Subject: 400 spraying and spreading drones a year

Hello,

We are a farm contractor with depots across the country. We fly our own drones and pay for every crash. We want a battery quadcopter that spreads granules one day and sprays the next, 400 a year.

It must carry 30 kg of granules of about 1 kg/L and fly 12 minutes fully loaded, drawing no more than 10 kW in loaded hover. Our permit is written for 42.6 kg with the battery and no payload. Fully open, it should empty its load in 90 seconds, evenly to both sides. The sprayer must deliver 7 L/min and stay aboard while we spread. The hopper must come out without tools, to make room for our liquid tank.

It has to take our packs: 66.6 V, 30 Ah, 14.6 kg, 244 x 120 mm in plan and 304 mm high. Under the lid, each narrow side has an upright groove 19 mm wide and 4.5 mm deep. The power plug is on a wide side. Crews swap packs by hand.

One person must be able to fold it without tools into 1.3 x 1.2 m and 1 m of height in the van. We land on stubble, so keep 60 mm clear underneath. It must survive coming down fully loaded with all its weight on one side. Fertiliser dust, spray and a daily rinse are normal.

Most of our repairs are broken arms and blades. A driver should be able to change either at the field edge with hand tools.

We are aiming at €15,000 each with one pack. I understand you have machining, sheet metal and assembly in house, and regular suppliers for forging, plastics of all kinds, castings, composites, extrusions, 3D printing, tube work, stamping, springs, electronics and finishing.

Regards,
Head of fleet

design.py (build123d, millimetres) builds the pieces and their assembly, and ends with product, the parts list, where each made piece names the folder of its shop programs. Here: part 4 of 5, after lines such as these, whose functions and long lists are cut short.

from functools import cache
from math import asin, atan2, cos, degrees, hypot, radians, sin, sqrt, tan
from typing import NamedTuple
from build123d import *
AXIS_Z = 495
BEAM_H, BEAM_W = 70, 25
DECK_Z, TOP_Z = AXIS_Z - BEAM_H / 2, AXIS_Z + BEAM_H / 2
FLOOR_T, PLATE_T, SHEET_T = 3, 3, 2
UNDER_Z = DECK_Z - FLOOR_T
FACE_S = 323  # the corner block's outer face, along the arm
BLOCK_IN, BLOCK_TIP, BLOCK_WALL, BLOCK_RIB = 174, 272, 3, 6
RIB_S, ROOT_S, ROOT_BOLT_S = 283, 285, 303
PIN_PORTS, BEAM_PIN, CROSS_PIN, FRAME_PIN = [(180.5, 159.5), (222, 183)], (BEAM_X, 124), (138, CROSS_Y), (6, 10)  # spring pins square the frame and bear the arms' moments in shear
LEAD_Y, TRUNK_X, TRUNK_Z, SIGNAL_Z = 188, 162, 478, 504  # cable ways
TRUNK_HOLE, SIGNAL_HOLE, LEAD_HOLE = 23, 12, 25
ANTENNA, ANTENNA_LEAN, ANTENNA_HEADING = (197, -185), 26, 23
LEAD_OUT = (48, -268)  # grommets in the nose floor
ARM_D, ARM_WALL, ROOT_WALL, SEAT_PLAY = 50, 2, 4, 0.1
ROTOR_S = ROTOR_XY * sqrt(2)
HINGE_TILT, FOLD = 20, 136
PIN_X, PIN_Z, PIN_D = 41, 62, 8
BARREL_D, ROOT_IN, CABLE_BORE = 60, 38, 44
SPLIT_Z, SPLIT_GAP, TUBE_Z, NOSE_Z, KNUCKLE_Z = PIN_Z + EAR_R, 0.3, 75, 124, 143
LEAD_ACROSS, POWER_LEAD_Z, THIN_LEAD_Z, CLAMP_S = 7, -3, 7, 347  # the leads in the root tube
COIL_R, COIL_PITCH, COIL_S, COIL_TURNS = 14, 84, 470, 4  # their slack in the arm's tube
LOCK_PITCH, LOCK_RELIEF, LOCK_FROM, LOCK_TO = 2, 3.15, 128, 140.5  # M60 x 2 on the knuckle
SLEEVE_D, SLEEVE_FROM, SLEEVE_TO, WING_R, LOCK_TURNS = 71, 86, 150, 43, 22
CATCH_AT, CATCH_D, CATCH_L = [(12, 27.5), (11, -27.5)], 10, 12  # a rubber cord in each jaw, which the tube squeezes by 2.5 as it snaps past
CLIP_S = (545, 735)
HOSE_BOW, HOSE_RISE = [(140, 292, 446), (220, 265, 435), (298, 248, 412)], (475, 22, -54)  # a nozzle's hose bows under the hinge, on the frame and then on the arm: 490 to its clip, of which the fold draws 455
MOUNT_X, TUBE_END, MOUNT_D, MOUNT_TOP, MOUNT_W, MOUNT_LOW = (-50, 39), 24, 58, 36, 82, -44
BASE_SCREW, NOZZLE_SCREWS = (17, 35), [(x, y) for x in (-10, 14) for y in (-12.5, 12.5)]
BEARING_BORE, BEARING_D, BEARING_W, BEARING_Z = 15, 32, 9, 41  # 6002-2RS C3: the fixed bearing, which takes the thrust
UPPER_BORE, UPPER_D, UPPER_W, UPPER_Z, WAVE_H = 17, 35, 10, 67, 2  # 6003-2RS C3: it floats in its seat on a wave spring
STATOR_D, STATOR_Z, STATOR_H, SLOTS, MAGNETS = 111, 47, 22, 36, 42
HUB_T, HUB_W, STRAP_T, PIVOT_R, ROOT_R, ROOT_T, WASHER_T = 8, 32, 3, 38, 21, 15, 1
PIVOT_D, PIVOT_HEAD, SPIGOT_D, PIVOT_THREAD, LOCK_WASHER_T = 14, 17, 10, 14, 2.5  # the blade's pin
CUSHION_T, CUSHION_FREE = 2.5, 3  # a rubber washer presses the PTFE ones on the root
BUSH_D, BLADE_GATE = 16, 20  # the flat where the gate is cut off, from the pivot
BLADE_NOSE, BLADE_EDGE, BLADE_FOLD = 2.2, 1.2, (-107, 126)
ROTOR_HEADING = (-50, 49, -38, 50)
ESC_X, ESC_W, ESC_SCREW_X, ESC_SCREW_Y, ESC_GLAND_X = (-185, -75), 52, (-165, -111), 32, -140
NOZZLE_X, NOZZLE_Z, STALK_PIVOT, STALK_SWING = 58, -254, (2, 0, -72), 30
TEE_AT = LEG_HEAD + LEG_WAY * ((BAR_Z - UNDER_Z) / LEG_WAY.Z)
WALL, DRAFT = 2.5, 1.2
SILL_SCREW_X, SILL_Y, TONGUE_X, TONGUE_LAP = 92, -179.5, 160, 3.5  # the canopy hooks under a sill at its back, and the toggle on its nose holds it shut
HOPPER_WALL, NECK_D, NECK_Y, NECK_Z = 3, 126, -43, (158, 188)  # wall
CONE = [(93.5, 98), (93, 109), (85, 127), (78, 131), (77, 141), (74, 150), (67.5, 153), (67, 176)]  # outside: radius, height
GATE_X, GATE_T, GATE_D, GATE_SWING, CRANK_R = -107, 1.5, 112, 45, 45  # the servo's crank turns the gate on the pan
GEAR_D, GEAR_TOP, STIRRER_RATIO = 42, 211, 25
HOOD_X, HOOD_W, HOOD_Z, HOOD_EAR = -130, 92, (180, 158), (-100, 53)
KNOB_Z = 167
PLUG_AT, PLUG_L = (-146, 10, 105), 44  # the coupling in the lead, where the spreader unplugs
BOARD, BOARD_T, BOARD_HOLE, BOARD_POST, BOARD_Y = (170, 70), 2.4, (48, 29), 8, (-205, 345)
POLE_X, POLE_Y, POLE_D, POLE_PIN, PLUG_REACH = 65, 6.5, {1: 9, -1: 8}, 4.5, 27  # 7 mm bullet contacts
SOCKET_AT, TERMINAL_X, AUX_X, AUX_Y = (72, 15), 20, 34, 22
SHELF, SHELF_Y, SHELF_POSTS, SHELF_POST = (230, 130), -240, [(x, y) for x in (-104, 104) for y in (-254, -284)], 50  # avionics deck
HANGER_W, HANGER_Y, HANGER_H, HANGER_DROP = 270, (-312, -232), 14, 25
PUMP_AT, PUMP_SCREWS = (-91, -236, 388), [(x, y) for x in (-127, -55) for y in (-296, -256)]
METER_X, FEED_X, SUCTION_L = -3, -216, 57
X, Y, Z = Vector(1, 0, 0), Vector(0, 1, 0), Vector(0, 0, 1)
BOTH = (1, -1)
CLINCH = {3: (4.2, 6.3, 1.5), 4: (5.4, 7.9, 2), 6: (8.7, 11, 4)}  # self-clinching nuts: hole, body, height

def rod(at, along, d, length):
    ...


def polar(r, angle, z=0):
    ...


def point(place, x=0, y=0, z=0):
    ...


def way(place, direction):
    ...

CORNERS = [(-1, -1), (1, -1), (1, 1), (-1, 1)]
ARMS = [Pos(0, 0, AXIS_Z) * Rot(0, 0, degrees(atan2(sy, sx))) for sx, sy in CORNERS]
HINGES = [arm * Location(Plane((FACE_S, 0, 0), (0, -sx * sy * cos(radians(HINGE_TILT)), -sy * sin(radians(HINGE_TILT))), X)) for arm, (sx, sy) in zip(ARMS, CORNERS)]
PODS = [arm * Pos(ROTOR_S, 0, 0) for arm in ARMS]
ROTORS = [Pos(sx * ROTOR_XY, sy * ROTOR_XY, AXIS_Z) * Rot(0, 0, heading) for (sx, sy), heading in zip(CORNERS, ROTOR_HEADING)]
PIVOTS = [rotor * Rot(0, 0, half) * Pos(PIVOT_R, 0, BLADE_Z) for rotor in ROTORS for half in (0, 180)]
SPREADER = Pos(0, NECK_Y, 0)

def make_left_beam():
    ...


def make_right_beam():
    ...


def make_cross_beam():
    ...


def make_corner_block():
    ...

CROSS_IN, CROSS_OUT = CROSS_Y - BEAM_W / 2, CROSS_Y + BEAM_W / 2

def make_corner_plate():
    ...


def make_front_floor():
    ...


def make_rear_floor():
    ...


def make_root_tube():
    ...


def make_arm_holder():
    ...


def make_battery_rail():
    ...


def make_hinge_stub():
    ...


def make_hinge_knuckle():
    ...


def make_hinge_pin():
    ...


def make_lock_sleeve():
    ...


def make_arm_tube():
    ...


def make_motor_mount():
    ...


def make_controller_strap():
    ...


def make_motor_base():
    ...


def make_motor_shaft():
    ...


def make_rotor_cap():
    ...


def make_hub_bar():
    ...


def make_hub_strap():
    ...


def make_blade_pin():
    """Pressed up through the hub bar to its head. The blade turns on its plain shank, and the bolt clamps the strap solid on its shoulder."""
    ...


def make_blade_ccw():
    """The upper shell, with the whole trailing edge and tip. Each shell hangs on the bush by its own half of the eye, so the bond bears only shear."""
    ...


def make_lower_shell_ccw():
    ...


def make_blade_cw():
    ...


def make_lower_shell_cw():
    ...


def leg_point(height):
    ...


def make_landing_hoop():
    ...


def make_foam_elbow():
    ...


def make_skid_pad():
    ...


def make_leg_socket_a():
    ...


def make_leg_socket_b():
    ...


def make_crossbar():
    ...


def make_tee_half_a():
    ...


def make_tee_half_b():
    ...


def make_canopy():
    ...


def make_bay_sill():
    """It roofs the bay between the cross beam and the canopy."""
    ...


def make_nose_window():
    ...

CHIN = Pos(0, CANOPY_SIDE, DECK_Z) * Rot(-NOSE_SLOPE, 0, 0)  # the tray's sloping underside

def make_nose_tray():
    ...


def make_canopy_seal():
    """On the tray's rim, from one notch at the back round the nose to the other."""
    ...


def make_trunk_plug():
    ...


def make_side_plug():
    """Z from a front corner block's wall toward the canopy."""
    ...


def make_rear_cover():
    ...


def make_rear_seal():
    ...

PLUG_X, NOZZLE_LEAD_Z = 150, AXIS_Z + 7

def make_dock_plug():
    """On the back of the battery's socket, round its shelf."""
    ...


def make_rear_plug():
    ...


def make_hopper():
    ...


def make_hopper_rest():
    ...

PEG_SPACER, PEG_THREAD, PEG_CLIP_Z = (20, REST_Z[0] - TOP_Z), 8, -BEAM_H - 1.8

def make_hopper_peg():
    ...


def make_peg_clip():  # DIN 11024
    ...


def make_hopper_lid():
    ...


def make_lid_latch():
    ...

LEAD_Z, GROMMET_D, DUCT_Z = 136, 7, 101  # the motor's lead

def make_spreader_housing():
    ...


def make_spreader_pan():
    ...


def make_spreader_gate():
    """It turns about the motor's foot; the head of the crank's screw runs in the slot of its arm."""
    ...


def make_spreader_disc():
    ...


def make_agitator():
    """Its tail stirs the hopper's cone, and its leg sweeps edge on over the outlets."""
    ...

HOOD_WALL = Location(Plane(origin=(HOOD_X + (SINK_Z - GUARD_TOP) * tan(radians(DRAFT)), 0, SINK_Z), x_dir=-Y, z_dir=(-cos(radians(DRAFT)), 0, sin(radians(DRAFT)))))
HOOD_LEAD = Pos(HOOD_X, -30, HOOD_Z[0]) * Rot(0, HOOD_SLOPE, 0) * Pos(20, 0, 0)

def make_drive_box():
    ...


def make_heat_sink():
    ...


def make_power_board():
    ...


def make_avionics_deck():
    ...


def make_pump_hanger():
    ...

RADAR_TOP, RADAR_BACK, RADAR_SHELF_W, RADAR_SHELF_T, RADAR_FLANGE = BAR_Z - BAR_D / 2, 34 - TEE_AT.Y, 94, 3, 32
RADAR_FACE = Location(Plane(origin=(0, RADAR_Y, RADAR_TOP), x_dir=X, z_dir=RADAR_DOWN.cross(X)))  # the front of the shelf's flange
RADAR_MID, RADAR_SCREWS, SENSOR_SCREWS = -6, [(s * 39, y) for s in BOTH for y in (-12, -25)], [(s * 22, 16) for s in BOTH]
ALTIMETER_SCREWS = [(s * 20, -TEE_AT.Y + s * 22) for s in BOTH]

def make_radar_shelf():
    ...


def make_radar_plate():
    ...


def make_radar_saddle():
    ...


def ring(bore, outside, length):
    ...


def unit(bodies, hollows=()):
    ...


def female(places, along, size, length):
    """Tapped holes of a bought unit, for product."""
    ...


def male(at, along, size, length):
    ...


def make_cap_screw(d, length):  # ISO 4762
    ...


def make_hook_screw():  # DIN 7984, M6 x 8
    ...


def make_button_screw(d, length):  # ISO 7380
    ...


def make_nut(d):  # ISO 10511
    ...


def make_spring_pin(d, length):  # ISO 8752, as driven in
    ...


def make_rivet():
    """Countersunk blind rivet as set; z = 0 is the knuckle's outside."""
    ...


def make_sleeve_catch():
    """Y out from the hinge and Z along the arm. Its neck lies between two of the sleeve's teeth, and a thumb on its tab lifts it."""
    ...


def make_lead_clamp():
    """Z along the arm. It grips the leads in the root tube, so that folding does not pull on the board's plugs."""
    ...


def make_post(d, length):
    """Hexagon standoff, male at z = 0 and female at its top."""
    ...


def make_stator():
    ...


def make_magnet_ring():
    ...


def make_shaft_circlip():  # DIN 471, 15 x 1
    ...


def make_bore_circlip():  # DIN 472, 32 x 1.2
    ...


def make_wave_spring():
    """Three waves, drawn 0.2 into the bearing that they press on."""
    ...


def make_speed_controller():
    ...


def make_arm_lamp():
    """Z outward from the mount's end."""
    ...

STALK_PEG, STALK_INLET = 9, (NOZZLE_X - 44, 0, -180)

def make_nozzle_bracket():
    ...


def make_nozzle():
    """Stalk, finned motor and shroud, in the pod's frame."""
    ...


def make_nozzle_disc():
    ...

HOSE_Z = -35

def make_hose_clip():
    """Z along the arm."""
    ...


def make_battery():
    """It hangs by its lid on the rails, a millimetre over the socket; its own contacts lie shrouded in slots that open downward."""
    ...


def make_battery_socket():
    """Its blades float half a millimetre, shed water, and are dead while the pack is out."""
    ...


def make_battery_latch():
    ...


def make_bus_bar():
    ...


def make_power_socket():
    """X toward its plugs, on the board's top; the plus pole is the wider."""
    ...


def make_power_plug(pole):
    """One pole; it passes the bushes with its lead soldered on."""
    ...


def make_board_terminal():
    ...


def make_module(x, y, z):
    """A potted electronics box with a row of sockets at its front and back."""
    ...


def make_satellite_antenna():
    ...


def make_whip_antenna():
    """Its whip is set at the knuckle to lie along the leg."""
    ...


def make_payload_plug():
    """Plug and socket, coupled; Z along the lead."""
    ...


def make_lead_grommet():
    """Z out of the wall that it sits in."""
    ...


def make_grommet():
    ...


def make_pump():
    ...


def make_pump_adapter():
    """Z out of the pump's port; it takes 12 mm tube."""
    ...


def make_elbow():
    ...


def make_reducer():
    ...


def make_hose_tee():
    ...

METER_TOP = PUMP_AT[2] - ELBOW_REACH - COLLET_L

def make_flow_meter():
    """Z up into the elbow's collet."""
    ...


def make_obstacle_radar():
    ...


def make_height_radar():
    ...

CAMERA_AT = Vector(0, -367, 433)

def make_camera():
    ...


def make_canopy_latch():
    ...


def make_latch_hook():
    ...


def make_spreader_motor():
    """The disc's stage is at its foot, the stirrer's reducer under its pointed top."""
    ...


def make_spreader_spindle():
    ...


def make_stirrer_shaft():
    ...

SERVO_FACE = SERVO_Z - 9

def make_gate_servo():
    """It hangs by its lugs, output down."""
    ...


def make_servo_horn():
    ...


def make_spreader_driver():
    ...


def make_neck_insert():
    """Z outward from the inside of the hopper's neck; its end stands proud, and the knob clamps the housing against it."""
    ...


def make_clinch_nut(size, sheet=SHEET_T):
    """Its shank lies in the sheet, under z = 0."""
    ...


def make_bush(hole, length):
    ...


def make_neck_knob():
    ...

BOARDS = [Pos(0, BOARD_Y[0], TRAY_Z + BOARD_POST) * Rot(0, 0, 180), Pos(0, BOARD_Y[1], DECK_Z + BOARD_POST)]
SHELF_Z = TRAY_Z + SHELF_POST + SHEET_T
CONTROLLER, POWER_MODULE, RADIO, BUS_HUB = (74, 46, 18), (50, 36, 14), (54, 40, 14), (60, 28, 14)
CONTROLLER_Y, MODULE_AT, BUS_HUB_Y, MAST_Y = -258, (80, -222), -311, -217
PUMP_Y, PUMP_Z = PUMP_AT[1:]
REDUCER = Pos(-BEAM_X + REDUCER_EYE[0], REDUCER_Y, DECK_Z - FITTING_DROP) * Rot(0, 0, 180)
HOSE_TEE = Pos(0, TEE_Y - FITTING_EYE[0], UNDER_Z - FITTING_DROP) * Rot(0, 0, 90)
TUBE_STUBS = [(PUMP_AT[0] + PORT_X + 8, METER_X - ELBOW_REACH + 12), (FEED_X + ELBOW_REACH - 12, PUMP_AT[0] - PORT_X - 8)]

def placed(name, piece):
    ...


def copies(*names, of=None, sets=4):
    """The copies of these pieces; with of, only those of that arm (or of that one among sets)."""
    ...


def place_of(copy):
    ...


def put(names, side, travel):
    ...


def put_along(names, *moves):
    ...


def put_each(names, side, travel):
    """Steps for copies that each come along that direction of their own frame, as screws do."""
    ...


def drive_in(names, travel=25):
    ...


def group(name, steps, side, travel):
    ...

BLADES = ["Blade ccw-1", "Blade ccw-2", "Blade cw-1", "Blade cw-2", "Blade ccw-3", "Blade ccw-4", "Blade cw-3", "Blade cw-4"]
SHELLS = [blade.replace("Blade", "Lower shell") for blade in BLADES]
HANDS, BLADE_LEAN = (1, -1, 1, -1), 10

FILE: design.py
ARM_PIECES = ("Hinge knuckle", "Arm tube", "Motor mount", "Clamp screw", "Mount screw", "Arm lamp", "Speed controller", "Controller strap", "Strap screw", "Motor base", "Base screw",
              "Tube rivet", "Stator", "Bearing outer ring", "Upper bearing outer ring", "Wave spring", "Bore circlip")
ROTOR_PIECES = ("Bearing inner ring", "Upper bearing inner ring", "Shaft circlip", "Motor shaft", "Rotor cap", "Magnet ring", "Hub bar", "Hub screw", "Blade pin", "Blade washer", "Blade cushion", "Hub strap",
                "Lock washer", "Blade bolt")


def folded_blades(k):
    """The rotor square to its arm and both blades turned in along the tube, as for transport; they lean a little away from the body."""
    sx, sy = CORNERS[k]
    arm = degrees(atan2(sy, sx))
    square = (arm - ROTOR_HEADING[k]) % 180 - 90
    first = 90 if (ROTOR_HEADING[k] + square - arm) % 360 < 180 else -90
    return {f"rotor {k + 1}": square - sx * sy * BLADE_LEAN, f"blade {2 * k + 1}": first, f"blade {2 * k + 2}": -first}


def hinge(name, on, moves, place, axis=Z, **more):
    return {"name": name, "type": "hinge", "on": on, "moves": moves, "at": tuple(place.position), "axis": tuple(way(place, axis)), **more}


def before_folding(k):
    """The sleeve is unscrewed and the blades are turned in; a rear arm also has its nozzle swung out, and follows the front arm of its side."""
    first = {f"lock {k + 1}": 360 * LOCK_TURNS, **folded_blades(k)}
    return {**before_folding(3 - k), f"fold {4 - k}": FOLD, **first, f"stalk {k - 1}": STALK_SWING} if k > 1 else first


def arm_joints(k):
    n = k + 1
    fold = sorted(HANDS[k] * a for a in BLADE_FOLD)
    return [hinge(f"fold {n}", "frame", f"arm {n}", HINGES[k] * Pos(PIN_X, 0, PIN_Z), Y, range=[0, FOLD], after=before_folding(k), holds_by=[f"Lock sleeve-{n}", f"Hinge stub-{n}"]),
            {**hinge(f"lock {n}", f"arm {n}", f"sleeve {n}", HINGES[k], range=[0, 360 * LOCK_TURNS]), "type": "screw", "pitch": LOCK_PITCH, "comes_out": True},  # off its thread after eight turns, it slides the rest
            hinge(f"rotor {n}", f"arm {n}", f"rotor {n}", ROTORS[k] * Pos(0, 0, STATOR_Z)),
            *[hinge(f"blade {b + 1}", f"rotor {n}", f"blade {b + 1}", PIVOTS[b], range=fold, holds_by=[f"Blade washer-{2 * b + 2}", BLADES[b]]) for b in (2 * k, 2 * k + 1)]]  # the cushion sets the friction


# ---------------------------------------------------------------- cables and hoses
# 66.6 V rail: the 18-cell pack (145 A in loaded hover, 250 A in a steady climb, 320 A while it pulls 1.7 g, 500 A for seconds at peak torque; its own switch, fuse and protection) -> blade socket (550 A)
#   -> two bolted copper bars of 100 mm2 -> terminals (500 A) -> rear board (260 A steady; its copper warms by 7 K in a minute at 320 A, and by 8 K in half a minute at 500 A).
#   Rear board -> a 10 mm2 silicone pair to each rear speed controller, and a like trunk pair along each side -> front board -> a pair to each front speed controller.
#   Each pair carries 36 A in hover, 80 A at 1.7 g and 125 A at peak, and ends in two keyed 150 A bullet plugs, which pass the bushes one after the other.
#   Each speed controller (80 A steady, 200 A peak) -> three 6 mm2 phase leads to its stator, and a lead to its lamp.
#   Each board has a 10 A ceramic cartridge fuse for the small loads, which breaks 10 kA at 250 V DC.
#   Rear fuse: each nozzle (2.3 A), by a lead that leaves the arm at the controller's gland and takes its pulse wire from there.
#   Front fuse: power module (1 A), and through the hub pump (1 A) and spreader driver (4 A at peak), whose leads also carry their pulse wires; the spreader's unplugs beside its drive box.
# 24 V 10 A and 7.4 V 3 A from the spreader driver: gear motor and gate servo.
# 5 V 3 A and 12 V 3 A from the power module: flight controller, and through it satellite receiver, flow meter, radio and camera; bus hub, and through it both radars.
# Signals: the flight controller commands each speed controller by its own lead, and pump and spreader through the hub. The motors run without encoders or brakes.
# Stop: there is no button. Disarming by radio stops all drives, and the pack's switch cuts the rail.
# Liquid: tank hose -> flow meter -> pump -> 12 mm hose -> reducer -> tee -> both nozzles. With the hopper in the tank's place the tank hose hangs free, and the pump stands still.
# Both bays keep splashes out; the front one breathes and drains through the grommets under the nose. Cables are drawn without their small plugs and ties, and without the braided sleeve at each hinge
RED, WIRE, HOSE = "red rubber", "black rubber", "clear"


def cable(d, finish, *stations):
    """Stations are (body, point); each gets the direction from the one before it to the one after, unless it brings its own."""
    points = [Vector(s[1]) for s in stations]
    through = []
    for k, station in enumerate(stations):
        come, go = (points[k] - points[k - 1]).normalized() if k else None, (points[k + 1] - points[k]).normalized() if k + 1 < len(points) else None
        heading = Vector(station[2]) if len(station) > 2 else go if come is None else come if go is None else come + go
        through.append([station[0], tuple(points[k]), tuple(heading.normalized())])
    return {"d": d, "finish": finish, "through": through}


def fixed(*points):
    """Stations on the frame: x, y, z, and a direction if it has one."""
    return [("frame", p[:3], *p[3:]) for p in points]


def on(body, place, *points):
    return [(body, point(place, *p[:3]), *[way(place, d) for d in p[3:]]) for p in points]


def through_arm(k, across, z):
    """From the clamp in the root tube through the hinge to the speed controller's gland. The leads' coil in the tube holds 140 mm of slack; folding draws out 100, and the coil takes it back."""
    arm, gland, coil = f"arm {k + 1}", ROTOR_S + ESC_GLAND_X - 10, []
    for n in range(4 * COIL_TURNS):
        angle = degrees(atan2(z / abs(z), across / LEAD_ACROSS)) + 45 + 90 * n
        at, on_round = polar(COIL_R, angle), polar(radians(360) * COIL_R, angle + 90)
        coil.append((COIL_S + n * COIL_PITCH / 4, at.X, at.Y, (COIL_PITCH, on_round.X, on_round.Y)))
    return [*on("frame", ARMS[k], (ROOT_S + 5, across, z, X), (CLAMP_S + 10, across, z, X)), *on(arm, ARMS[k], (FACE_S + TUBE_Z + 25, across, z, X), *coil, (gland, across, z, X))]

def arm_cables(k):
    sx, sy = CORNERS[k]
    arm, board = f"arm {k + 1}", BOARDS[sy > 0].position
    plug_x, plug_z = sx * (SOCKET_AT[0] + PLUG_REACH), board.Z + BOARD_T + POLE_Y
    leads = []
    for side, finish in ((sx, RED), (-sx, WIRE)):
        out, y = side * POLE_Y, board.Y - sy * SOCKET_AT[1]
        if sy > 0:
            start = fixed((plug_x, y + out, plug_z, sx * X), (sx * (150 + 4 * side), 290, AXIS_Z - 3, -Y), (sx * (150 - 5 * side), 216, AXIS_Z - 3, -Y), (sx * (BLOCK_IN + 1), LEAD_Y - 5 * side, AXIS_Z - 3, sx * X))
        else:
            start = fixed((plug_x, y + out, plug_z, sx * X), (sx * (BLOCK_IN - 12), -LEAD_Y + 4 * side, AXIS_Z - 3, sx * X), (sx * (BLOCK_IN + 3), -LEAD_Y + 4 * side, AXIS_Z - 3, sx * X))
        leads.append(cable(6, finish, *start, *through_arm(k, -sx * sy * side * LEAD_ACROSS, POWER_LEAD_Z)))
    socket = (sx * (24 if sy < 0 else 12), CONTROLLER_Y + CONTROLLER[1] / 2 - 4, SHELF_Z + 9, Y)
    bay = [(sx * 34, -204, SHELF_Z + 9), (sx * 70, -192, SHELF_Z + 8), (sx * 125, -190, 512)] if sy < 0 else \
        [(sx * 24, -200, SHELF_Z + 5), (sx * 60, -186, SHELF_Z), (sx * 140, -172, SIGNAL_Z + 2), (sx * TRUNK_X, -150, SIGNAL_Z, Y), (sx * TRUNK_X, -CROSS_IN + 5, SIGNAL_Z, Y), (sx * TRUNK_X, 172, SIGNAL_Z, Y)]
    leads.append(cable(3, WIRE, *fixed(socket, *bay, (sx * (BLOCK_IN + 1), sy * (LEAD_Y - 2), AXIS_Z + 8, sx * X)), *through_arm(k, -sx * sy * LEAD_ACROSS, THIN_LEAD_Z)))
    leads += [cable(5, WIRE, *on(arm, PODS[k], (ESC_X[1], y, MOUNT_TOP + 2), (-52, y, MOUNT_TOP + 2))) for y in (-7, 0, 7)]
    leads.append(cable(3, WIRE, *on(arm, PODS[k], (ESC_GLAND_X + 10, 0, 8), (MOUNT_X[1] - 14, 0, 8))))
    if sy > 0:
        feed = fixed((sx * AUX_X, board.Y + AUX_Y, board.Z + BOARD_T, Z), (sx * (AUX_X + 20), board.Y + AUX_Y - 6, NOZZLE_LEAD_Z), (sx * 125, 345, NOZZLE_LEAD_Z), (sx * PLUG_X, 300, NOZZLE_LEAD_Z, -Y), (sx * PLUG_X, 218, NOZZLE_LEAD_Z, -Y),
                     (sx * (BLOCK_IN + 1), LEAD_Y + 4, NOZZLE_LEAD_Z, sx * X))
        leads.append(cable(4, WIRE, *feed, *through_arm(k, sx * LEAD_ACROSS, THIN_LEAD_Z)))
        leads.append(cable(4, WIRE, *on(arm, PODS[k], (ESC_X[1], 25, 18, X), (-60, 33, 0, -Z), (-44, 24, -60)), *on(f"stalk {k - 1}", PODS[k], (2, 6, -102, X))))
    return leads


def trunk(s):
    """The pair makes half a twist along the side, so that plus meets plus."""
    plug_x, plug_z, leads = s * (SOCKET_AT[0] + PLUG_REACH), BOARD_T + POLE_Y, []
    for side, finish in ((s, RED), (-s, WIRE)):
        x, (front, rear) = lambda twist: s * (TRUNK_X + 3.5 * side * twist), (b.position for b in BOARDS)
        leads.append(cable(6, finish, *fixed((plug_x, rear.Y + SOCKET_AT[1] + POLE_Y * side, rear.Z + plug_z, s * X), (s * (150 + 4 * side), 312, TRUNK_Z, -Y), (s * (150 + 4 * side), 262, TRUNK_Z, -Y),
                                             (x(1), 170, TRUNK_Z, -Y), (x(1), 100, TRUNK_Z, -Y), (x(0), 0, TRUNK_Z + 3.5 * side), (x(-1), -100, TRUNK_Z, -Y), (x(-1), -160, TRUNK_Z, -Y),
                                             (plug_x, front.Y - SOCKET_AT[1] + POLE_Y * side, front.Z + plug_z, -s * X))))
    return leads


def nozzle_hose(k):
    sx, arm = CORNERS[k][0], f"arm {k + 1}"
    tee = HOSE_TEE.position
    return cable(8, HOSE, *fixed((sx * 6, tee.Y, tee.Z, sx * X), (sx * 60, tee.Y, tee.Z, sx * X), *[(sx * x, y, z) for x, y, z in HOSE_BOW]),
                 *on(arm, ARMS[k], (HOSE_RISE[0], -sx * HOSE_RISE[1], HOSE_RISE[2]), (CLIP_S[0] - 6, 0, HOSE_Z, X), (CLIP_S[0] + 14, 0, HOSE_Z, X), (CLIP_S[1] - 6, 0, HOSE_Z, X), (CLIP_S[1] + 14, 0, HOSE_Z, X)), *on(arm, PODS[k], (-170, 0, -40), (-60, 0, -62), (-22, 0, -92)),
                 *on(f"stalk {k - 1}", PODS[k], (-12, 0, -150, -Z), (*STALK_INLET, X), (STALK_INLET[0] + 10, 0, STALK_INLET[2], X)))


def under_nose(start, s, at, *rest, d=4):
    """From a socket in the front bay down through a grommet; at is the lead's place in it."""
    x, y = s * LEAD_OUT[0] + at[0], LEAD_OUT[1] + at[1]
    return cable(d, WIRE, *fixed(*start, (x, y, DECK_Z + 14, -Z), (x, y, UNDER_Z + 1, -Z), *rest))


def body_cables():
    front = BOARDS[0].position
    top, level, back = front.Z + BOARD_T, SHELF_Z + 7, CONTROLLER_Y + CONTROLLER[1] / 2 - 4
    gland = point(RADAR_FACE, 0, RADAR_MID + 50, 13)
    inlet, leg = SPREADER * HOOD_LEAD, lambda z: (20 - leg_point(z).X, -leg_point(z).Y, z)
    x, y, z = PLUG_AT
    spare = [(-120, 54, 160), (-138, 58, 124), (x, y + PLUG_L / 2, z, -Y), (x, y - PLUG_L / 2, z, -Y), (-141, -44, 109), (-134, -57, 135), (-132, -52, 172), (-128, -10, 188), (-118, 20, 194), (-106, -4, 206)]  # slack, round the drive box
    coil = [(x, y + NECK_Y, *rest) for x, y, *rest in spare]
    return [
        cable(4, WIRE, *fixed((-AUX_X, front.Y - AUX_Y, top, Z), (-AUX_X - 8, -208, top + 26), (-58, -184, 508), (-MODULE_AT[0], -190, level), (-MODULE_AT[0], MODULE_AT[1] + 14, level, -Y))),
        cable(4, WIRE, *fixed((AUX_X, front.Y - AUX_Y, top, Z), (AUX_X + 6, -250, top + 20), (52, -292, SHELF_Z - 14), (54, -308, SHELF_Z, Z), (BUS_HUB[0] / 2 + 4, BUS_HUB_Y - 8, level + 5, -X), (BUS_HUB[0] / 2, BUS_HUB_Y - 8, level + 5, -X))),
        cable(3, WIRE, *fixed((-MODULE_AT[0] + 12, MODULE_AT[1] - 14, level, -Y), (-CONTROLLER[0] / 2, CONTROLLER_Y, level, X))),
        cable(3, WIRE, *fixed((MODULE_AT[0] - 12, MODULE_AT[1] - 16, level, -Y), (CONTROLLER[0] / 2, CONTROLLER_Y, level, -X))),
        cable(3, WIRE, *fixed((-MODULE_AT[0], MODULE_AT[1] - 14, level, -Y), (-74, -300, level), (-BUS_HUB[0] / 2, BUS_HUB_Y - 8, level + 3, X))),
        cable(3, WIRE, *fixed((0, CONTROLLER_Y - 19, SHELF_Z + 9), (0, BUS_HUB_Y + 10, level))),
        cable(3, WIRE, *fixed((0, back, SHELF_Z + 9), (0, MAST_Y - 5, SHELF_Z + 9))),
        *[cable(2, WIRE, *fixed((MODULE_AT[0] + 6 + 6 * s, MODULE_AT[1] + 16, level, Y), *([(128, -180, 508)] if s > 0 else [(50, -168, 512), (-130, -176, 500)]), (s * (BLOCK_IN + 1), -LEAD_Y + 1, AXIS_Z - 9, s * X),
                                (s * ANTENNA[0], ANTENNA[1], UNDER_Z + 7, -Z))) for s in BOTH],
        under_nose([(-BUS_HUB[0] / 2, BUS_HUB_Y + 4, level, -X), (-52, -305, SHELF_Z - 8, -Z)], -1, (-4, 0), (-75, -270, 446), (-140, -272, 444), (-146, -290, 405), (PUMP_AT[0] - 28, -305, PUMP_Z, X)),
        under_nose([(BUS_HUB[0] / 2, BUS_HUB_Y + 8, level, X), (54, -300, SHELF_Z - 8, -Z)], 1, (4, 2), (56, -245, 447, Y), (110, -130, 446), (146, -80, 446, Y), (146, 40, 446, Y), (100, 86, 425), (70, 84, 270), (30, 70, 215), (-50, 36, 178),
                   *coil, *[(*tuple(point(inlet, 0, 0, z)), way(inlet, -Z)) for z in (12, -6)], (*tuple(point(SPREADER * HOOD_WALL, 30, 6, -WALL - 7)), -X)),
        under_nose([(-24, CONTROLLER_Y - 19, SHELF_Z + 9, -Y), (-36, -291, level), (-50, -298, SHELF_Z - 6, -Z)], -1, (1, -4), (-25, -272, 446), (-22, -268, 420, -Z), (-42, -256, 345), (METER_X - 19, PUMP_Y, METER_TOP - 40, X), d=3),
        under_nose([(MODULE_AT[0], MODULE_AT[1] - 16, level, -Y), (64, -280, level + 2), (46, -298, SHELF_Z - 6, -Z)], 1, (0, -4), (40, -298, 450), (24, -335, 450), (12, -356, CAMERA_AT.Z + 5), d=3),
        under_nose([(-BUS_HUB[0] / 2, BUS_HUB_Y - 2, level, -X), (-46, -311, SHELF_Z - 8, -Z)], -1, (2, 4), (-52, -244, 450), (-80, -222, 448), (-125, -206, 436), leg(395), leg(350), leg(305), (-168, -256, 262), (-140, -TEE_AT.Y, RADAR_TOP - 3, X),
                   (-75, -TEE_AT.Y, RADAR_TOP - 3, X), (-54, -294, 262), (-26, -290, 300), (-9, -299, 320), (*tuple(gland + way(RADAR_FACE, Y) * 4), way(RADAR_FACE, -Y)), (*tuple(gland), way(RADAR_FACE, -Y)), d=3),
        cable(3, WIRE, *fixed((*tuple(point(RADAR_FACE, -32, 14, 13)), -X), (-60, -305, 268), (-60, -290, 240), (-32, -280, RADAR_TOP - 16, X))),
        cable(4, WIRE, *on("frame", SPREADER, (HOOD_X + WALL + 8.5, 0, 156, X), (-98, 0, 151), (-83, 0, LEAD_Z, X), (-78, 0, LEAD_Z, X), (-65, 17, 130), (-45, 58, 115), (-16, 76, DUCT_Z + 2, X), (0, 58, DUCT_Z, -Y),
                           (0, GEAR_D / 2, DUCT_Z, -Y))),
        cable(3, WIRE, *on("frame", SPREADER, (HOOD_X + WALL + 8.5, 14, 158, X), (GATE_X, 14, SERVO_FACE + 40, -Z))),
        cable(12, HOSE, *fixed((FEED_X, PUMP_Y + 10, PUMP_Z, Y), (FEED_X, PUMP_Y + 25, PUMP_Z, Y), (-215, -180, 392), (-206, -35, 441), (*tuple(point(REDUCER, 0, 22, 0)), Y), (*tuple(point(REDUCER, 0, 8, 0)), Y))),
        cable(8, HOSE, *fixed((*tuple(point(REDUCER, 0, -8, 0)), Y), (*tuple(point(REDUCER, 0, -40, 0)), Y), (-222, 180, 438), (-205, 290, 420), (-90, 385, 428), (-30, 392, 440), (*tuple(point(HOSE_TEE, 26, 0, 0)), -Y), (*tuple(point(HOSE_TEE, 6, 0, 0)), -Y))),
    ]


# ---------------------------------------------------------------- order of assembly
def frame_steps():
    spacers = copies("Root spacer")
    return [put(copies("Front floor"), Z, 20), *drive_in(copies("Antenna nut")), put(copies("Left beam", "Right beam"), Z, 20), put(copies("Rear floor"), -Z, 20), put(copies("Cross beam"), Z, 80), put(copies("Corner block"), Z, 80),
            *drive_in(copies("Floor screw")), *drive_in(copies("Trunk bush", "Signal bush", "Lead bush"), 30), put(spacers[:4], Z, 80), *drive_in(copies("Root tube"), 50), put(spacers[4:], Z, 20),
            put(copies("Corner plate"), Z, 20), *drive_in(copies("Frame pin"), 15), *drive_in(copies("Plate screw")), *drive_in(copies("Root bolt"), 90), *drive_in(copies("Root nut")),
            *put_each(copies("Arm holder"), X, 30), *drive_in(copies("Holder screw", "Holder catch"), 20)]


def gear_steps():
    steps = []
    for k, hoop in enumerate(copies("Landing hoop")):
        ends = (k + 1, 4 - k)
        steps += group(f"skid {k + 1}", [put([hoop], Z, 20), *[{"put": [c], "along": hoop} for c in copies("Skid pad", "Foam elbow", of=k, sets=2)],
                                         *put_each([f"Leg socket a-{k + 1}", f"Leg socket b-{2 - k}"], -Z, 50), *drive_in([f"Leg bolt-{n}" for n in ends], 45), *drive_in([f"Leg nut-{n}" for n in ends])], -Z, 30)
    return [*steps, *drive_in(copies("Socket screw")), *drive_in(copies("Socket nut"), 90), *put_each(copies("Battery rail"), X, 30), *drive_in(copies("Rail screw")),
            *drive_in([f"Tee half a-{n}" for n in (1, 4)] + [f"Tee half b-{n}" for n in (2, 3)], 30), *drive_in(copies("Crossbar"), 30),
            *drive_in([f"Tee half a-{n}" for n in (2, 3)] + [f"Tee half b-{n}" for n in (1, 4)], 30), *drive_in(copies("Tee screw", "Tee bolt"), 40), *drive_in(copies("Tee nut"))]


def bay_steps():
    facing, chin = way(RADAR_FACE, Z), way(CHIN, -Z)
    boards = [step for k, board in enumerate(copies("Power board")) for step in group(f"board {k + 1}", [put([board], Z, 10), put(copies("Power socket", of=k, sets=2) + copies("Board terminal") * k, Z, 20)], Z, 40)]
    return [*group("tray", [put(copies("Nose tray"), Z, 10), put(copies("Camera", "Canopy latch", "Latch hook"), -Y + chin, 30), *drive_in(copies("Chin screw"))], Z, 40), put(copies("Grommet"), Z, 20),
            *drive_in(copies("Board post", "Deck post", "Hanger post"), 15), put(copies("Whip antenna"), -Z, 10), *boards, *drive_in(copies("Board screw")), *put_each(copies("Plus plug", "Minus plug"), X, 16),
            put(copies("Avionics deck"), Z, 20), *drive_in(copies("Deck screw")), put(copies("Flight controller", "Power module", "Radio", "Bus hub", "Satellite antenna"), Z, 20),
            put(copies("Rear seal"), Z, 60), *group("dock", [put(copies("Battery socket"), Z, 10), put(copies("Dock plug"), Y, 30), put(copies("Battery latch"), Y, 15), *drive_in(copies("Latch screw"), 15)], Z, 40),
            *drive_in(copies("Dock screw")), put(copies("Bus bar"), Z, 20), *drive_in(copies("Bus screw")), *group("hanger", [put(copies("Pump hanger"), Z, 10), *drive_in(copies("Hanger nut", "Spare screw"))], -Z, 30), *drive_in(copies("Hanger screw")),
            *group("pump", [put(copies("Pump"), Z, 10), *drive_in(copies("Pump adapter"), 15), put(copies("Suction tube"), X, 25), put(copies("Pressure tube"), -X, 25),
                            put(["Elbow-1"], X, 25), put(["Elbow-2"], -X, 25), put(copies("Flow meter"), -Z, 25), put(copies("Tank hose"), -Z, 20)], -Y - Z, 12), *drive_in(copies("Pump screw")),
            put(copies("Reducer", "Hose tee"), -Z, 20), *drive_in(copies("Fitting screw")),
            *group("radar shelf", [put(copies("Radar shelf"), Z, 10), put(copies("Height radar"), Y - Z, 30), *drive_in(copies("Radar screw")[2:])], -Z, 30), put(copies("Radar saddle"), Z, 25), put_along(copies("Saddle screw"), Z * 35, -Y * 150),
            *group("front radar", [put(copies("Radar plate"), facing, 10), put(copies("Obstacle radar"), facing, 10), *drive_in(copies("Radar screw")[:2])], facing, 30), *drive_in(copies("Radar plate screw"))]


def arm_steps(k):
    n, out = k + 1, way(ARMS[k], X)
    mine = lambda *names: copies(*names, of=k)
    bar = group(f"hub {n}", [put(mine("Hub bar"), Z, 10), put(mine("Blade pin"), -Z, 35)], Z, 15)
    rotor = [put(mine("Rotor cap"), Z, 10), put(mine("Magnet ring"), -Z, 20), put(mine("Motor shaft"), -Z, 30), *bar, *drive_in(mine("Hub screw")),
             put(mine("Upper bearing outer ring", "Upper bearing inner ring"), -Z, 50)]  # pressed by its inner ring; the lower one's inner ring is backed up as the shaft goes through it
    pod = [put(mine("Motor base"), Z, 10), put(mine("Bearing outer ring", "Bearing inner ring"), -Z, 20), put(mine("Bore circlip"), -Z, 10), put(mine("Wave spring"), Z, 20), put(mine("Stator"), Z, 50),
           *group(f"bell {n}", rotor, Z, 60), put(mine("Shaft circlip"), -Z, 10), put(mine("Motor mount"), -Z, 20), *drive_in(mine("Base screw"), 12)]
    rear = [put([clip], out, 540) for clip in copies("Hose clip", of=k - 2, sets=2)]
    nozzle = [put(copies("Nozzle bracket", "Nozzle", "Nozzle disc", of=k - 2, sets=2), -Z, 20),
              *[put_along([screw], -Z * 10, way(PODS[k], Y) * 60 * (1 if y > 0 else -1)) for screw, (_, y) in zip(copies("Nozzle screw", of=k - 2, sets=2), NOZZLE_SCREWS)]] if k > 1 else []
    return [put(mine("Lead clamp"), out, 20), put(mine("Hinge stub"), out, 50), *drive_in(mine("Collar screw"), 15), *group(f"tube {n}", [put(mine("Hinge knuckle"), Z, 10), put(mine("Arm tube"), out, 80), *drive_in(mine("Tube rivet"), 15)], out, 80),
            *put_each(mine("Hinge pin"), Z * (1 if way(HINGES[k], Y).Z > 0 else -1), 75), *drive_in(mine("Pin screw"), 15), put(mine("Lock sleeve"), out, 660), *put_each(mine("Sleeve catch"), Y, 20), *drive_in(mine("Catch screw"), 15), *rear, *group(f"pod {n}", pod, out, 100),
            put(mine("Arm lamp"), out, 25), *drive_in(mine("Mount screw", "Clamp screw"), 20), put(mine("Speed controller"), Z, 40), put(mine("Controller strap"), -Z, 35), *drive_in(mine("Strap screw"), 20), *nozzle]


def payload_steps():
    wall = way(HOOD_WALL, Z)
    hopper = [put(copies("Hopper"), Z, 10), *put_each(copies("Hopper rest"), X, 30), *drive_in(copies("Rest screw"), 15), put(copies("Peg spacer"), -Z, 10), put(copies("Hopper peg"), -Z, 20),
              *[put_along([insert], way(place_of(insert), -Z) * 12, -Z * 30) for insert in copies("Neck insert")], *drive_in(copies("Neck screw"), 15)]
    box = [put(copies("Drive box"), Z, 10), put(copies("Spreader driver"), -Z, 80), put(copies("Heat sink"), wall, 15), *drive_in(copies("Sink screw"), 15), *drive_in(["Lead grommet-1"], 10)]
    servo = [put(copies("Gate servo", "Servo horn"), Z, 10), *drive_in(copies("Gate screw"))]
    housing = [put(copies("Spreader housing"), Z, 10), *drive_in(["Lead grommet-2"], 10), {"group": "servo", "steps": servo}, put_along(["@servo"], Z * 4, -X * 23, -Y * 8, -X * 35, Z * 30), *drive_in(copies("Servo screw"), 15),
               *drive_in(copies("Servo nut"))]
    spreader = [put(copies("Spreader pan"), Z, 10), *drive_in(copies("Pan nut", "Cone nut")), put(copies("Spreader gate"), Z, 10), put(copies("Spreader motor", "Spreader spindle", "Stirrer shaft"), Z, 30),
                *drive_in(copies("Gearbox screw")), *group("housing", housing, Z, 130), *drive_in(copies("Pan screw", "Cone screw"), 40), *group("drive box", box, Z, 90), *drive_in(copies("Box screw")),
                put(copies("Agitator"), Z, 105), put(copies("Agitator washer"), Z, 15), *drive_in(copies("Agitator screw")), put(copies("Spreader disc"), -Z, 20), *drive_in(copies("Disc screw"))]
    hooked = {**put_along(["@spreader"], -X * 4.5, (-3, 0, -15), -Z * 45), "turn": {"at": tuple(point(SPREADER, -CONE[-1][0] + 1, 0, KNOB_Z)), "axis": (0, 1, 0), "angle": 11}}
    tucked = {**put_along(["@canopy"], -Y * (TONGUE_LAP + 1), Z * 170), "turn": {"at": (0, SILL_Y + 1, TOP_Z), "axis": (-1, 0, 0), "angle": 2}}
    return [put(copies("Canopy seal"), Z, 60), put(copies("Trunk plug", "Rear plug"), Z, 60), *drive_in(copies("Side plug"), 10), put(copies("Bay sill"), Z, 20), *drive_in(copies("Sill screw")),
            put(copies("Rear cover"), Z, 150), *drive_in(copies("Cover screw")), *group("hopper", hopper, Z, 520), put(copies("Peg clip"), Y, 25), {"group": "spreader", "steps": spreader}, hooked,
            *drive_in(copies("Neck knob"), 15), put(copies("Payload plug"), -X, 15), {"group": "canopy", "steps": [put(copies("Canopy"), Z, 10), put(copies("Nose window"), Y, 20)]}, tucked,
            *group("lid", [put(copies("Hopper lid"), Z, 10), *put_each(copies("Lid latch"), X, 15)], Z, 40), put(copies("Battery"), Z, 330)]


def blade_steps():
    washers = copies("Blade washer")
    bushed = [step for shell, blade, bush in zip(SHELLS, BLADES, copies("Blade bush")) for step in group(blade.lower(), [put([shell], Z, 10), put([blade], Z, 20), put([bush], Z, 20)], Z, 60)]
    return [put(washers[::2], Z, 30), *bushed, put(washers[1::2], Z, 15), put(copies("Blade cushion"), Z, 15), put(copies("Hub strap"), Z, 15), put(copies("Lock washer"), Z, 15), *drive_in(copies("Blade bolt"), 30)]


# ---------------------------------------------------------------- product
ANODISED, PAINTED, BLACK, CARBON, ORANGE, STEEL = "#1c1c1e anodised", "#222224 paint", "#1e1e20 plastic", "#303033 plastic", "#ff8c14 plastic", "stainless steel"
NOZZLE = "centrifugal nozzle on a stalk, with brushless motor and driver, 18 cells 150 W, 5 L/min, IP55"
MOTOR = "frameless brushless outrunner motor, stator 111 x 22 with 36 slots, 42 magnets, 66 V 60 rpm/V 3100 W"
LATCH = "toggle latch with spring hook"
FIXED_BEARING, FLOATING_BEARING = "sealed ball bearing 6002-2RS C3, 15 x 32 x 9", "sealed ball bearing 6003-2RS C3, 17 x 35 x 10"
GEAR_MOTOR = "sealed planetary gear motor 24 V 120 W, 1000 rpm below, and 40 rpm above through a 25:1 planetary reducer"
SERVO = "waterproof standard servo 7.4 V 35 kg cm with a 45 mm aluminium arm"
FOAM = "self-adhesive closed-cell foam, cut and slit"


def made(folder, material, finish, **more):
    return {"folder": folder, "material": material, "finish": finish, **more}


def bought(what, finish, grams, **more):
    return {"bought": what, "finish": finish, "grams": grams, **more}


def standard(what, finish=STEEL):
    return {"bought": what, "finish": finish}


def post_threads(d, length):
    return male((0, 0, 0), -Z, d, 6) + female([Z * length], -Z, d, min(length - 1.5, 9))


def clinch_nut(size, sheet=SHEET_T):
    high = CLINCH[size][2]
    return bought(f"self-clinching nut M{size}", STEEL, {3: 0.4, 4: 0.7, 6: 3}[size], material="stainless steel 303", threads=female([Z * high], -Z, size, high + sheet))


def lock_thread(outside):
    return [{"male": outside, "d": BARREL_D, "pitch": LOCK_PITCH, "from": (0, 0, LOCK_FROM), "to": (0, 0, KNUCKLE_Z if outside else LOCK_TO)}]


def rotors_at(turns):
    return {**{f"rotor {k + 1}": 360 * turns * hand for k, hand in enumerate(HANDS)}, "nozzle 1": 720 * turns, "nozzle 2": -720 * turns, "spreader": -360 * turns}


if __name__ == "__main__":
    assembly = Compound(children=[
        *placed("Front floor", make_front_floor()),  # Front floor
        *placed("Rear floor", make_rear_floor()),  # Rear floor
        *placed("Left beam", make_left_beam()),  # Left beam
        *placed("Right beam", make_right_beam()),  # Right beam
        *placed("Cross beam", make_cross_beam()),  # Cross beam
        *placed("Trunk bush", make_bush(TRUNK_HOLE, BEAM_W)),  # Trunk bush
        *placed("Signal bush", make_bush(SIGNAL_HOLE, BEAM_W)),  # Signal bush
        *placed("Lead bush", make_bush(LEAD_HOLE, 5)),  # Lead bush
        *placed("Corner block", make_corner_block()),  # Corner block
        *placed("Corner plate", make_corner_plate()),  # Corner plate
        *placed("Plate screw", make_cap_screw(4, 10)),  # Plate screw
        *placed("Floor screw", make_cap_screw(4, 10)),  # Floor screw
        *placed("Frame pin", make_spring_pin(*FRAME_PIN)),  # Frame pin
        *placed("Root tube", make_root_tube()),  # Root tube
        *placed("Root spacer", ring(5.3, 12, (BEAM_H - ARM_D) / 2)),  # Root spacer
        *placed("Root bolt", make_cap_screw(5, 85)),  # Root bolt
        *placed("Root nut", make_nut(5)),  # Root nut
        *placed("Lead clamp", make_lead_clamp()),  # Lead clamp
        *placed("Arm holder", make_arm_holder()),  # Arm holder
        *placed("Holder catch", unit([rod((0, 0, 0), Z, CATCH_D, CATCH_L)])),  # Holder catch
        *placed("Holder screw", make_cap_screw(4, 8)),  # Holder screw
        *placed("Battery rail", make_battery_rail()),  # Battery rail
        *placed("Rail screw", make_cap_screw(4, 10)),  # Rail screw
        *placed("Hinge stub", make_hinge_stub()),  # Hinge stub
        *placed("Collar screw", make_cap_screw(4, 14)),  # Collar screw
        *placed("Hinge knuckle", make_hinge_knuckle()),  # Hinge knuckle
        *placed("Hinge pin", make_hinge_pin()),  # Hinge pin
        *placed("Pin screw", make_button_screw(5, 10)),  # Pin screw
        *placed("Lock sleeve", make_lock_sleeve()),  # Lock sleeve
        *placed("Sleeve catch", make_sleeve_catch()),  # Sleeve catch
        *placed("Catch screw", make_button_screw(3, 6)),  # Catch screw
        *placed("Arm tube", make_arm_tube()),  # Arm tube
        *placed("Tube rivet", make_rivet()),  # Tube rivet
        *placed("Hose clip", make_hose_clip()),  # Hose clip
        *placed("Motor mount", make_motor_mount()),  # Motor mount
        *placed("Clamp screw", make_cap_screw(4, 14)),  # Clamp screw
        *placed("Mount screw", make_button_screw(4, 8)),  # Mount screw
        *placed("Arm lamp", make_arm_lamp()),  # Arm lamp
        *placed("Speed controller", make_speed_controller()),  # Speed controller
        *placed("Controller strap", make_controller_strap()),  # Controller strap
        *placed("Strap screw", make_cap_screw(4, 16)),  # Strap screw
        *placed("Motor base", make_motor_base()),  # Motor base
        *placed("Base screw", make_cap_screw(4, 10)),  # Base screw
        *placed("Stator", make_stator()),  # Stator
        *placed("Bearing outer ring", ring(21, BEARING_D, BEARING_W)),  # Bearing outer ring
        *placed("Bearing inner ring", ring(BEARING_BORE, 20.4, BEARING_W)),  # Bearing inner ring
        *placed("Upper bearing outer ring", ring(23.4, UPPER_D, UPPER_W)),  # Upper bearing outer ring
        *placed("Upper bearing inner ring", ring(UPPER_BORE, 22.8, UPPER_W)),  # Upper bearing inner ring
        *placed("Wave spring", make_wave_spring()),  # Wave spring
        *placed("Bore circlip", make_bore_circlip()),  # Bore circlip
        *placed("Shaft circlip", make_shaft_circlip()),  # Shaft circlip
        *placed("Motor shaft", make_motor_shaft()),  # Motor shaft
        *placed("Rotor cap", make_rotor_cap()),  # Rotor cap
        *placed("Magnet ring", make_magnet_ring()),  # Magnet ring
        *placed("Hub bar", make_hub_bar()),  # Hub bar
        *placed("Hub screw", make_cap_screw(4, 20)),  # Hub screw
        *placed("Blade pin", make_blade_pin()),  # Blade pin
        *placed("Blade ccw", make_blade_ccw()),  # Blade ccw
        *placed("Blade cw", make_blade_cw()),  # Blade cw
        *placed("Lower shell ccw", make_lower_shell_ccw()),  # Lower shell ccw
        *placed("Lower shell cw", make_lower_shell_cw()),  # Lower shell cw
        *placed("Blade bush", ring(PIVOT_D + 0.02, BUSH_D, ROOT_T)),  # Blade bush
        *placed("Blade washer", ring(PIVOT_D + 0.2, HUB_W, WASHER_T)),  # Blade washer
        *placed("Blade cushion", ring(PIVOT_D + 1, HUB_W - 2, CUSHION_FREE)),  # Blade cushion
        *placed("Hub strap", make_hub_strap()),  # Hub strap
        *placed("Lock washer", ring(6.5, 13.5, LOCK_WASHER_T)),  # Lock washer
        *placed("Blade bolt", make_cap_screw(6, 14)),  # Blade bolt
        *placed("Nozzle bracket", make_nozzle_bracket()),  # Nozzle bracket
        *placed("Nozzle", make_nozzle()),  # Nozzle
        *placed("Nozzle disc", make_nozzle_disc()),  # Nozzle disc
        *placed("Nozzle screw", make_cap_screw(3, 8)),  # Nozzle screw
        *placed("Landing hoop", make_landing_hoop()),  # Landing hoop
        *placed("Foam elbow", make_foam_elbow()),  # Foam elbow
        *placed("Skid pad", make_skid_pad()),  # Skid pad
        *placed("Leg socket a", make_leg_socket_a()),  # Leg socket a
        *placed("Leg socket b", make_leg_socket_b()),  # Leg socket b
        *placed("Leg bolt", make_cap_screw(4, 40)),  # Leg bolt
        *placed("Leg nut", make_nut(4)),  # Leg nut
        *placed("Socket screw", make_cap_screw(4, 14)),  # Socket screw
        *placed("Socket nut", make_nut(4)),  # Socket nut
        *placed("Crossbar", make_crossbar()),  # Crossbar
        *placed("Tee half a", make_tee_half_a()),  # Tee half a
        *placed("Tee half b", make_tee_half_b()),  # Tee half b
        *placed("Tee screw", make_cap_screw(4, 16)),  # Tee screw
        *placed("Tee bolt", make_cap_screw(4, 35)),  # Tee bolt
        *placed("Tee nut", make_nut(4)),  # Tee nut
        *placed("Radar shelf", make_radar_shelf()),  # Radar shelf
        *placed("Radar saddle", make_radar_saddle()),  # Radar saddle
        *placed("Saddle screw", make_cap_screw(3, 6)),  # Saddle screw
        *placed("Radar plate", make_radar_plate()),  # Radar plate
        *placed("Radar plate screw", make_cap_screw(3, 6)),  # Radar plate screw
        *placed("Obstacle radar", make_obstacle_radar()),  # Obstacle radar
        *placed("Height radar", make_height_radar()),  # Height radar
        *placed("Radar screw", make_cap_screw(3, 8)),  # Radar screw
        *placed("Nose tray", make_nose_tray()),  # Nose tray
        *placed("Grommet", make_grommet()),  # Grommet
        *placed("Payload plug", make_payload_plug()),  # Payload plug
        *placed("Camera", make_camera()),  # Camera
        *placed("Canopy latch", make_canopy_latch()),  # Canopy latch
        *placed("Latch hook", make_latch_hook()),  # Latch hook
        *placed("Chin screw", make_cap_screw(3, 8)),  # Chin screw
        *placed("Board post", make_post(3, BOARD_POST)),  # Board post
        *placed("Power board", make_power_board()),  # Power board
        *placed("Board screw", make_cap_screw(3, 6)),  # Board screw
        *placed("Power socket", make_power_socket()),  # Power socket
        *placed("Plus plug", make_power_plug(1)),  # Plus plug

        *placed("Minus plug", make_power_plug(-1)),  # Minus plug
        *placed("Board terminal", make_board_terminal()),  # Board terminal
        *placed("Deck post", make_post(3, SHELF_POST)),  # Deck post
        *placed("Avionics deck", make_avionics_deck()),  # Avionics deck
        *placed("Deck screw", make_cap_screw(3, 8)),  # Deck screw
        *placed("Flight controller", make_module(*CONTROLLER)),  # Flight controller
        *placed("Power module", make_module(*POWER_MODULE)),  # Power module
        *placed("Radio", make_module(*RADIO)),  # Radio
        *placed("Bus hub", make_module(*BUS_HUB)),  # Bus hub
        *placed("Satellite antenna", make_satellite_antenna()),  # Satellite antenna
        *placed("Antenna nut", make_clinch_nut(6, FLOOR_T)),  # Antenna nut
        *placed("Whip antenna", make_whip_antenna()),  # Whip antenna
        *placed("Canopy seal", make_canopy_seal()),  # Canopy seal
        *placed("Trunk plug", make_trunk_plug()),  # Trunk plug
        *placed("Side plug", make_side_plug()),  # Side plug
        *placed("Bay sill", make_bay_sill()),  # Bay sill
        *placed("Sill screw", make_button_screw(4, 8)),  # Sill screw
        *placed("Canopy", make_canopy()),  # Canopy
        *placed("Nose window", make_nose_window()),  # Nose window
        *placed("Battery socket", make_battery_socket()),  # Battery socket
        *placed("Dock screw", make_cap_screw(4, 12)),  # Dock screw
        *placed("Bus bar", make_bus_bar()),  # Bus bar
        *placed("Bus screw", make_cap_screw(8, 16)),  # Bus screw
        *placed("Battery latch", make_battery_latch()),  # Battery latch
        *placed("Latch screw", make_button_screw(4, 10)),  # Latch screw
        *placed("Rear seal", make_rear_seal()),  # Rear seal
        *placed("Rear plug", make_rear_plug()),  # Rear plug
        *placed("Dock plug", make_dock_plug()),  # Dock plug
        *placed("Rear cover", make_rear_cover()),  # Rear cover
        *placed("Cover screw", make_cap_screw(3, 8)),  # Cover screw
        *placed("Battery", make_battery()),  # Battery
        *placed("Hanger post", make_post(3, HANGER_DROP)),  # Hanger post
        *placed("Pump hanger", make_pump_hanger()),  # Pump hanger
        *placed("Hanger nut", make_clinch_nut(4)),  # Hanger nut
        *placed("Hanger screw", make_button_screw(3, 8)),  # Hanger screw
        *placed("Spare screw", make_button_screw(3, 5)),  # Spare screw
        *placed("Pump", make_pump()),  # Pump
        *placed("Pump screw", make_cap_screw(4, 16)),  # Pump screw
        *placed("Pump adapter", make_pump_adapter()),  # Pump adapter
        *placed("Suction tube", ring(9, 12, TUBE_STUBS[0][1] - TUBE_STUBS[0][0])),  # Suction tube
        *placed("Pressure tube", ring(9, 12, TUBE_STUBS[1][1] - TUBE_STUBS[1][0])),  # Pressure tube
        *placed("Elbow", make_elbow()),  # Elbow
        *placed("Flow meter", make_flow_meter()),  # Flow meter
        *placed("Tank hose", ring(9, 12, SUCTION_L)),  # Tank hose
        *placed("Reducer", make_reducer()),  # Reducer
        *placed("Hose tee", make_hose_tee()),  # Hose tee
        *placed("Fitting screw", make_cap_screw(3, 12)),  # Fitting screw
        *placed("Hopper", make_hopper()),  # Hopper
        *placed("Hopper rest", make_hopper_rest()),  # Hopper rest
        *placed("Rest screw", make_button_screw(5, 10)),  # Rest screw
        *placed("Hopper peg", make_hopper_peg()),  # Hopper peg
        *placed("Peg spacer", ring(6.2, *PEG_SPACER)),  # Peg spacer
        *placed("Peg clip", make_peg_clip()),  # Peg clip
        *placed("Hopper lid", make_hopper_lid()),  # Hopper lid
        *placed("Lid latch", make_lid_latch()),  # Lid latch
        *placed("Spreader housing", make_spreader_housing()),  # Spreader housing
        *placed("Neck insert", make_neck_insert()),  # Neck insert
        *placed("Neck knob", make_neck_knob()),  # Neck knob
        *placed("Neck screw", make_hook_screw()),  # Neck screw
        *placed("Spreader pan", make_spreader_pan()),  # Spreader pan
        *placed("Pan nut", make_clinch_nut(4)),  # Pan nut
        *placed("Cone nut", make_clinch_nut(3)),  # Cone nut
        *placed("Servo nut", make_nut(3)),  # Servo nut
        *placed("Pan screw", make_cap_screw(4, 12)),  # Pan screw
        *placed("Cone screw", make_cap_screw(3, 16)),  # Cone screw
        *placed("Spreader motor", make_spreader_motor()),  # Spreader motor
        *placed("Spreader spindle", make_spreader_spindle()),  # Spreader spindle
        *placed("Stirrer shaft", make_stirrer_shaft()),  # Stirrer shaft
        *placed("Gearbox screw", make_button_screw(3, 8)),  # Gearbox screw
        *placed("Agitator", make_agitator()),  # Agitator
        *placed("Agitator screw", make_cap_screw(3, 8)),  # Agitator screw
        *placed("Agitator washer", ring(3.2, 12, 0.8)),  # Agitator washer
        *placed("Spreader disc", make_spreader_disc()),  # Spreader disc
        *placed("Disc screw", make_button_screw(4, 10)),  # Disc screw
        *placed("Gate servo", make_gate_servo()),  # Gate servo
        *placed("Servo horn", make_servo_horn()),  # Servo horn
        *placed("Servo screw", make_cap_screw(3, 12)),  # Servo screw
        *placed("Spreader gate", make_spreader_gate()),  # Spreader gate
        *placed("Gate screw", make_cap_screw(3, 5)),  # Gate screw
        *placed("Drive box", make_drive_box()),  # Drive box
        *placed("Lead grommet", make_lead_grommet()),  # Lead grommet
        *placed("Box screw", make_cap_screw(4, 10)),  # Box screw
        *placed("Heat sink", make_heat_sink()),  # Heat sink
        *placed("Spreader driver", make_spreader_driver()),  # Spreader driver
        *placed("Sink screw", make_cap_screw(3, 12)),  # Sink screw
    ])

    product = {
        "name": "Agricultural quadcopter of the 40 L class, with granule spreader and centrifugal nozzles",
        "yearly": 400,
        # Screws are A4-80 stainless; each that has no lock nut or lock washer is set with thread locker, which no join names
        # The A356 castings are solution treated and aged to T6, and both boards are lacquered, which no step lists
        "pieces": {
            "Front floor": made("front_floor", "aluminium 5052-H32", ANODISED),
            "Rear floor": made("rear_floor", "aluminium 5052-H32", ANODISED),
            "Left beam": made("left_beam", "aluminium 6061-T6", ANODISED),
            "Right beam": made("right_beam", "aluminium 6061-T6", ANODISED),
            "Cross beam": made("cross_beam", "aluminium 6061-T6", ANODISED),
            "Trunk bush": bought("nylon cable bush for a 23 mm hole, 25 long", BLACK, 3, material="PA6"),
            "Signal bush": bought("nylon cable bush for a 12 mm hole, 25 long", BLACK, 1.4, material="PA6"),
            "Lead bush": bought("nylon cable bush for a 25 mm hole, 5 long", BLACK, 1, material="PA6"),
            "Corner block": made("corner_block", "aluminium 6063-T6", ANODISED),
            "Corner plate": made("corner_plate", "aluminium 6061-T6", ANODISED),
            "Plate screw": standard("ISO4762 M4x10"),
            "Floor screw": standard("ISO4762 M4x10"),
            "Frame pin": bought("spring pin ISO 8752 6 x 10", STEEL, 1.4, material="stainless spring steel 301"),
            "Root tube": made("root_tube", "aluminium 6061-T6", ANODISED),
            "Root spacer": bought("spacer 5.3 x 12 x 10", "aluminium", 2.5, material="aluminium"),
            "Root bolt": standard("ISO4762 M5x85"),
            "Root nut": standard("ISO7040 M5"),
            "Lead clamp": bought("split rubber cable seal for a 42 mm bore and four leads", "black rubber", 15, material="rubber EPDM"),
            "Arm holder": made("arm_holder", "PA6-GF30", BLACK),
            "Holder catch": bought("EPDM round cord 10 mm, cut", "black rubber", 1.1, material="rubber EPDM"),
            "Holder screw": standard("ISO4762 M4x8"),
            "Battery rail": made("battery_rail", "aluminium 6063-T6", ANODISED),
            "Rail screw": standard("ISO4762 M4x10"),
            "Hinge stub": made("hinge_stub", "aluminium A356", PAINTED),
            "Collar screw": standard("ISO4762 M4x14"),
            "Hinge knuckle": made("hinge_knuckle", "aluminium A356", PAINTED, threads=lock_thread(True)),
            "Hinge pin": made("hinge_pin", "stainless steel 420", STEEL),
            "Pin screw": standard("ISO7380 M5x10"),
            "Lock sleeve": made("lock_sleeve", "aluminium A356", PAINTED, threads=lock_thread(False)),
            "Sleeve catch": bought("leaf spring to drawing, 10 x 0.8, drilled and bent", STEEL, 3.4, material="stainless spring steel 301", flexible=True),
            "Catch screw": standard("ISO7380 M3x6"),
            "Arm tube": bought("carbon fibre tube 50 x 46, cut and drilled", CARBON, 305, material="carbon fibre"),
            "Tube rivet": bought("countersunk blind rivet ISO 15984 4 x 12", STEEL, 1, material="stainless steel 304", set=True),
            "Hose clip": bought("nylon hose clip for 50 mm tube and 8 mm hose", BLACK, 5, material="PA6"),
            "Motor mount": made("motor_mount", "aluminium 6063-T6", ANODISED),
            "Clamp screw": standard("ISO4762 M4x14"),
            "Mount screw": standard("ISO7380 M4x8"),
            "Arm lamp": bought("LED navigation lamp 5 V 3 W for 50 mm tube", "clear", 40, material="PC"),
            "Speed controller": bought("potted sensorless speed controller, 18 cells, 80 A steady, 200 A peak, IPX6", "#1c1c1e paint", 330, material="aluminium"),
            "Controller strap": made("controller_strap", "aluminium 6063-T6", ANODISED),
            "Strap screw": standard("ISO4762 M4x16"),
            "Motor base": made("motor_base", "aluminium 6061-T6", ANODISED),
            "Base screw": standard("ISO4762 M4x10"),
            "Stator": bought(MOTOR, "copper", 760, material="steel"),
            "Bearing outer ring": bought(FIXED_BEARING, STEEL, 21, material="bearing steel 100Cr6"),
            "Bearing inner ring": bought(FIXED_BEARING, STEEL, 9, material="bearing steel 100Cr6"),
            "Upper bearing outer ring": bought(FLOATING_BEARING, STEEL, 27, material="bearing steel 100Cr6"),
            "Upper bearing inner ring": bought(FLOATING_BEARING, STEEL, 12, material="bearing steel 100Cr6"),
            "Wave spring": bought("bearing preload wave spring for a 35 mm bore, 100 N at 2 mm", STEEL, 0.9, material="stainless spring steel 301", flexible=True),
            "Bore circlip": bought("bore circlip DIN 472 32 x 1.2", "blackened steel", 2, material="spring steel", flexible=True),
            "Shaft circlip": bought("shaft circlip DIN 471 15 x 1", "blackened steel", 0.7, material="spring steel", flexible=True),
            "Motor shaft": made("motor_shaft", "stainless steel 420", STEEL),
            "Rotor cap": made("rotor_cap", "aluminium 6061-T6", ANODISED),
            "Magnet ring": bought(MOTOR, "#1c1c1e paint", 290, material="steel"),
            "Hub bar": made("hub_bar", "aluminium 6061-T6", ANODISED),
            "Hub screw": standard("ISO4762 M4x20"),
            "Blade pin": made("blade_pin", "stainless steel 420", STEEL),
            "Blade ccw": made("blade_ccw", "PA6-GF30", CARBON),
            "Blade cw": made("blade_cw", "PA6-GF30", CARBON),
            "Lower shell ccw": made("lower_shell_ccw", "PA6-GF30", CARBON),
            "Lower shell cw": made("lower_shell_cw", "PA6-GF30", CARBON),
            "Blade bush": bought("wrapped PTFE-lined bronze bush ISO 3547, 14 x 16 x 15", "bronze", 6, material="phosphor bronze"),
            "Blade washer": bought("PTFE washer 14.2 x 32 x 1", "dark grey plastic", 1.4, material="PTFE"),
            "Blade cushion": bought("rubber washer 15 x 30 x 3, 50 Shore A", "black rubber", 1.8, material="rubber EPDM"),
            "Hub strap": made("hub_strap", "aluminium 6061-T6", ANODISED),
            "Lock washer": bought("wedge-locking washer pair DIN 25201 M6, 6.5 x 13.5", STEEL, 2, material="stainless steel 316"),
            "Blade bolt": standard("ISO4762 M6x14"),
            "Nozzle bracket": bought(NOZZLE, BLACK, 25, material="aluminium"),
            "Nozzle": bought(NOZZLE, BLACK, 370, material="PA6-GF30"),
            "Nozzle disc": bought(NOZZLE, BLACK, 32, material="PA6-GF30"),
            "Nozzle screw": standard("ISO4762 M3x8"),
            "Landing hoop": made("landing_hoop", "aluminium 6061-T6", ANODISED),
            "Foam elbow": bought("foam rubber tube 24 x 40", "#2a2a2c rubber", 20, material="foam"),
            "Skid pad": made("skid_pad", "rubber EPDM", "black rubber"),
            "Leg socket a": made("leg_socket_a", "aluminium A356", PAINTED),
            "Leg socket b": made("leg_socket_b", "aluminium A356", PAINTED),
            "Leg bolt": standard("ISO4762 M4x40"),
            "Leg nut": standard("ISO10511 M4"),
            "Socket screw": standard("ISO4762 M4x14"),
            "Socket nut": standard("ISO10511 M4"),
            "Crossbar": made("crossbar", "aluminium 6061-T6", ANODISED),
            "Tee half a": made("tee_half_a", "PA6-GF30", BLACK),
            "Tee half b": made("tee_half_b", "PA6-GF30", BLACK),
            "Tee screw": standard("ISO4762 M4x16"),
            "Tee bolt": standard("ISO4762 M4x35"),
            "Tee nut": standard("ISO10511 M4"),
            "Radar shelf": made("radar_shelf", "aluminium 5052-H32", ANODISED),
            "Radar saddle": made("radar_saddle", "aluminium 6063-T6", ANODISED),
            "Saddle screw": standard("ISO4762 M3x6"),
            "Radar plate": made("radar_plate", "aluminium 5052-H32", ANODISED),
            "Radar plate screw": standard("ISO4762 M3x6"),
            "Obstacle radar": bought("obstacle radar 24 GHz, 12 V 3 W, CAN", BLACK, 110, material="PC", threads=female(SENSOR_SCREWS, Z, 3, 8)),
            "Height radar": bought("height radar 24 GHz, 12 V 3 W, CAN", BLACK, 120, material="PC", threads=female(ALTIMETER_SCREWS, -Z, 3, 8)),
            "Radar screw": standard("ISO4762 M3x8"),
            "Nose tray": made("nose_tray", "ASA", BLACK),
            "Grommet": bought("rubber grommet 22 x 17 for a 5.5 mm wall", "black rubber", 3, material="rubber EPDM"),
            "Payload plug": bought("keyed in-line plug and socket with coupling ring, 5 poles, 80 V 10 A, IP67", BLACK, 20, material="TPU"),
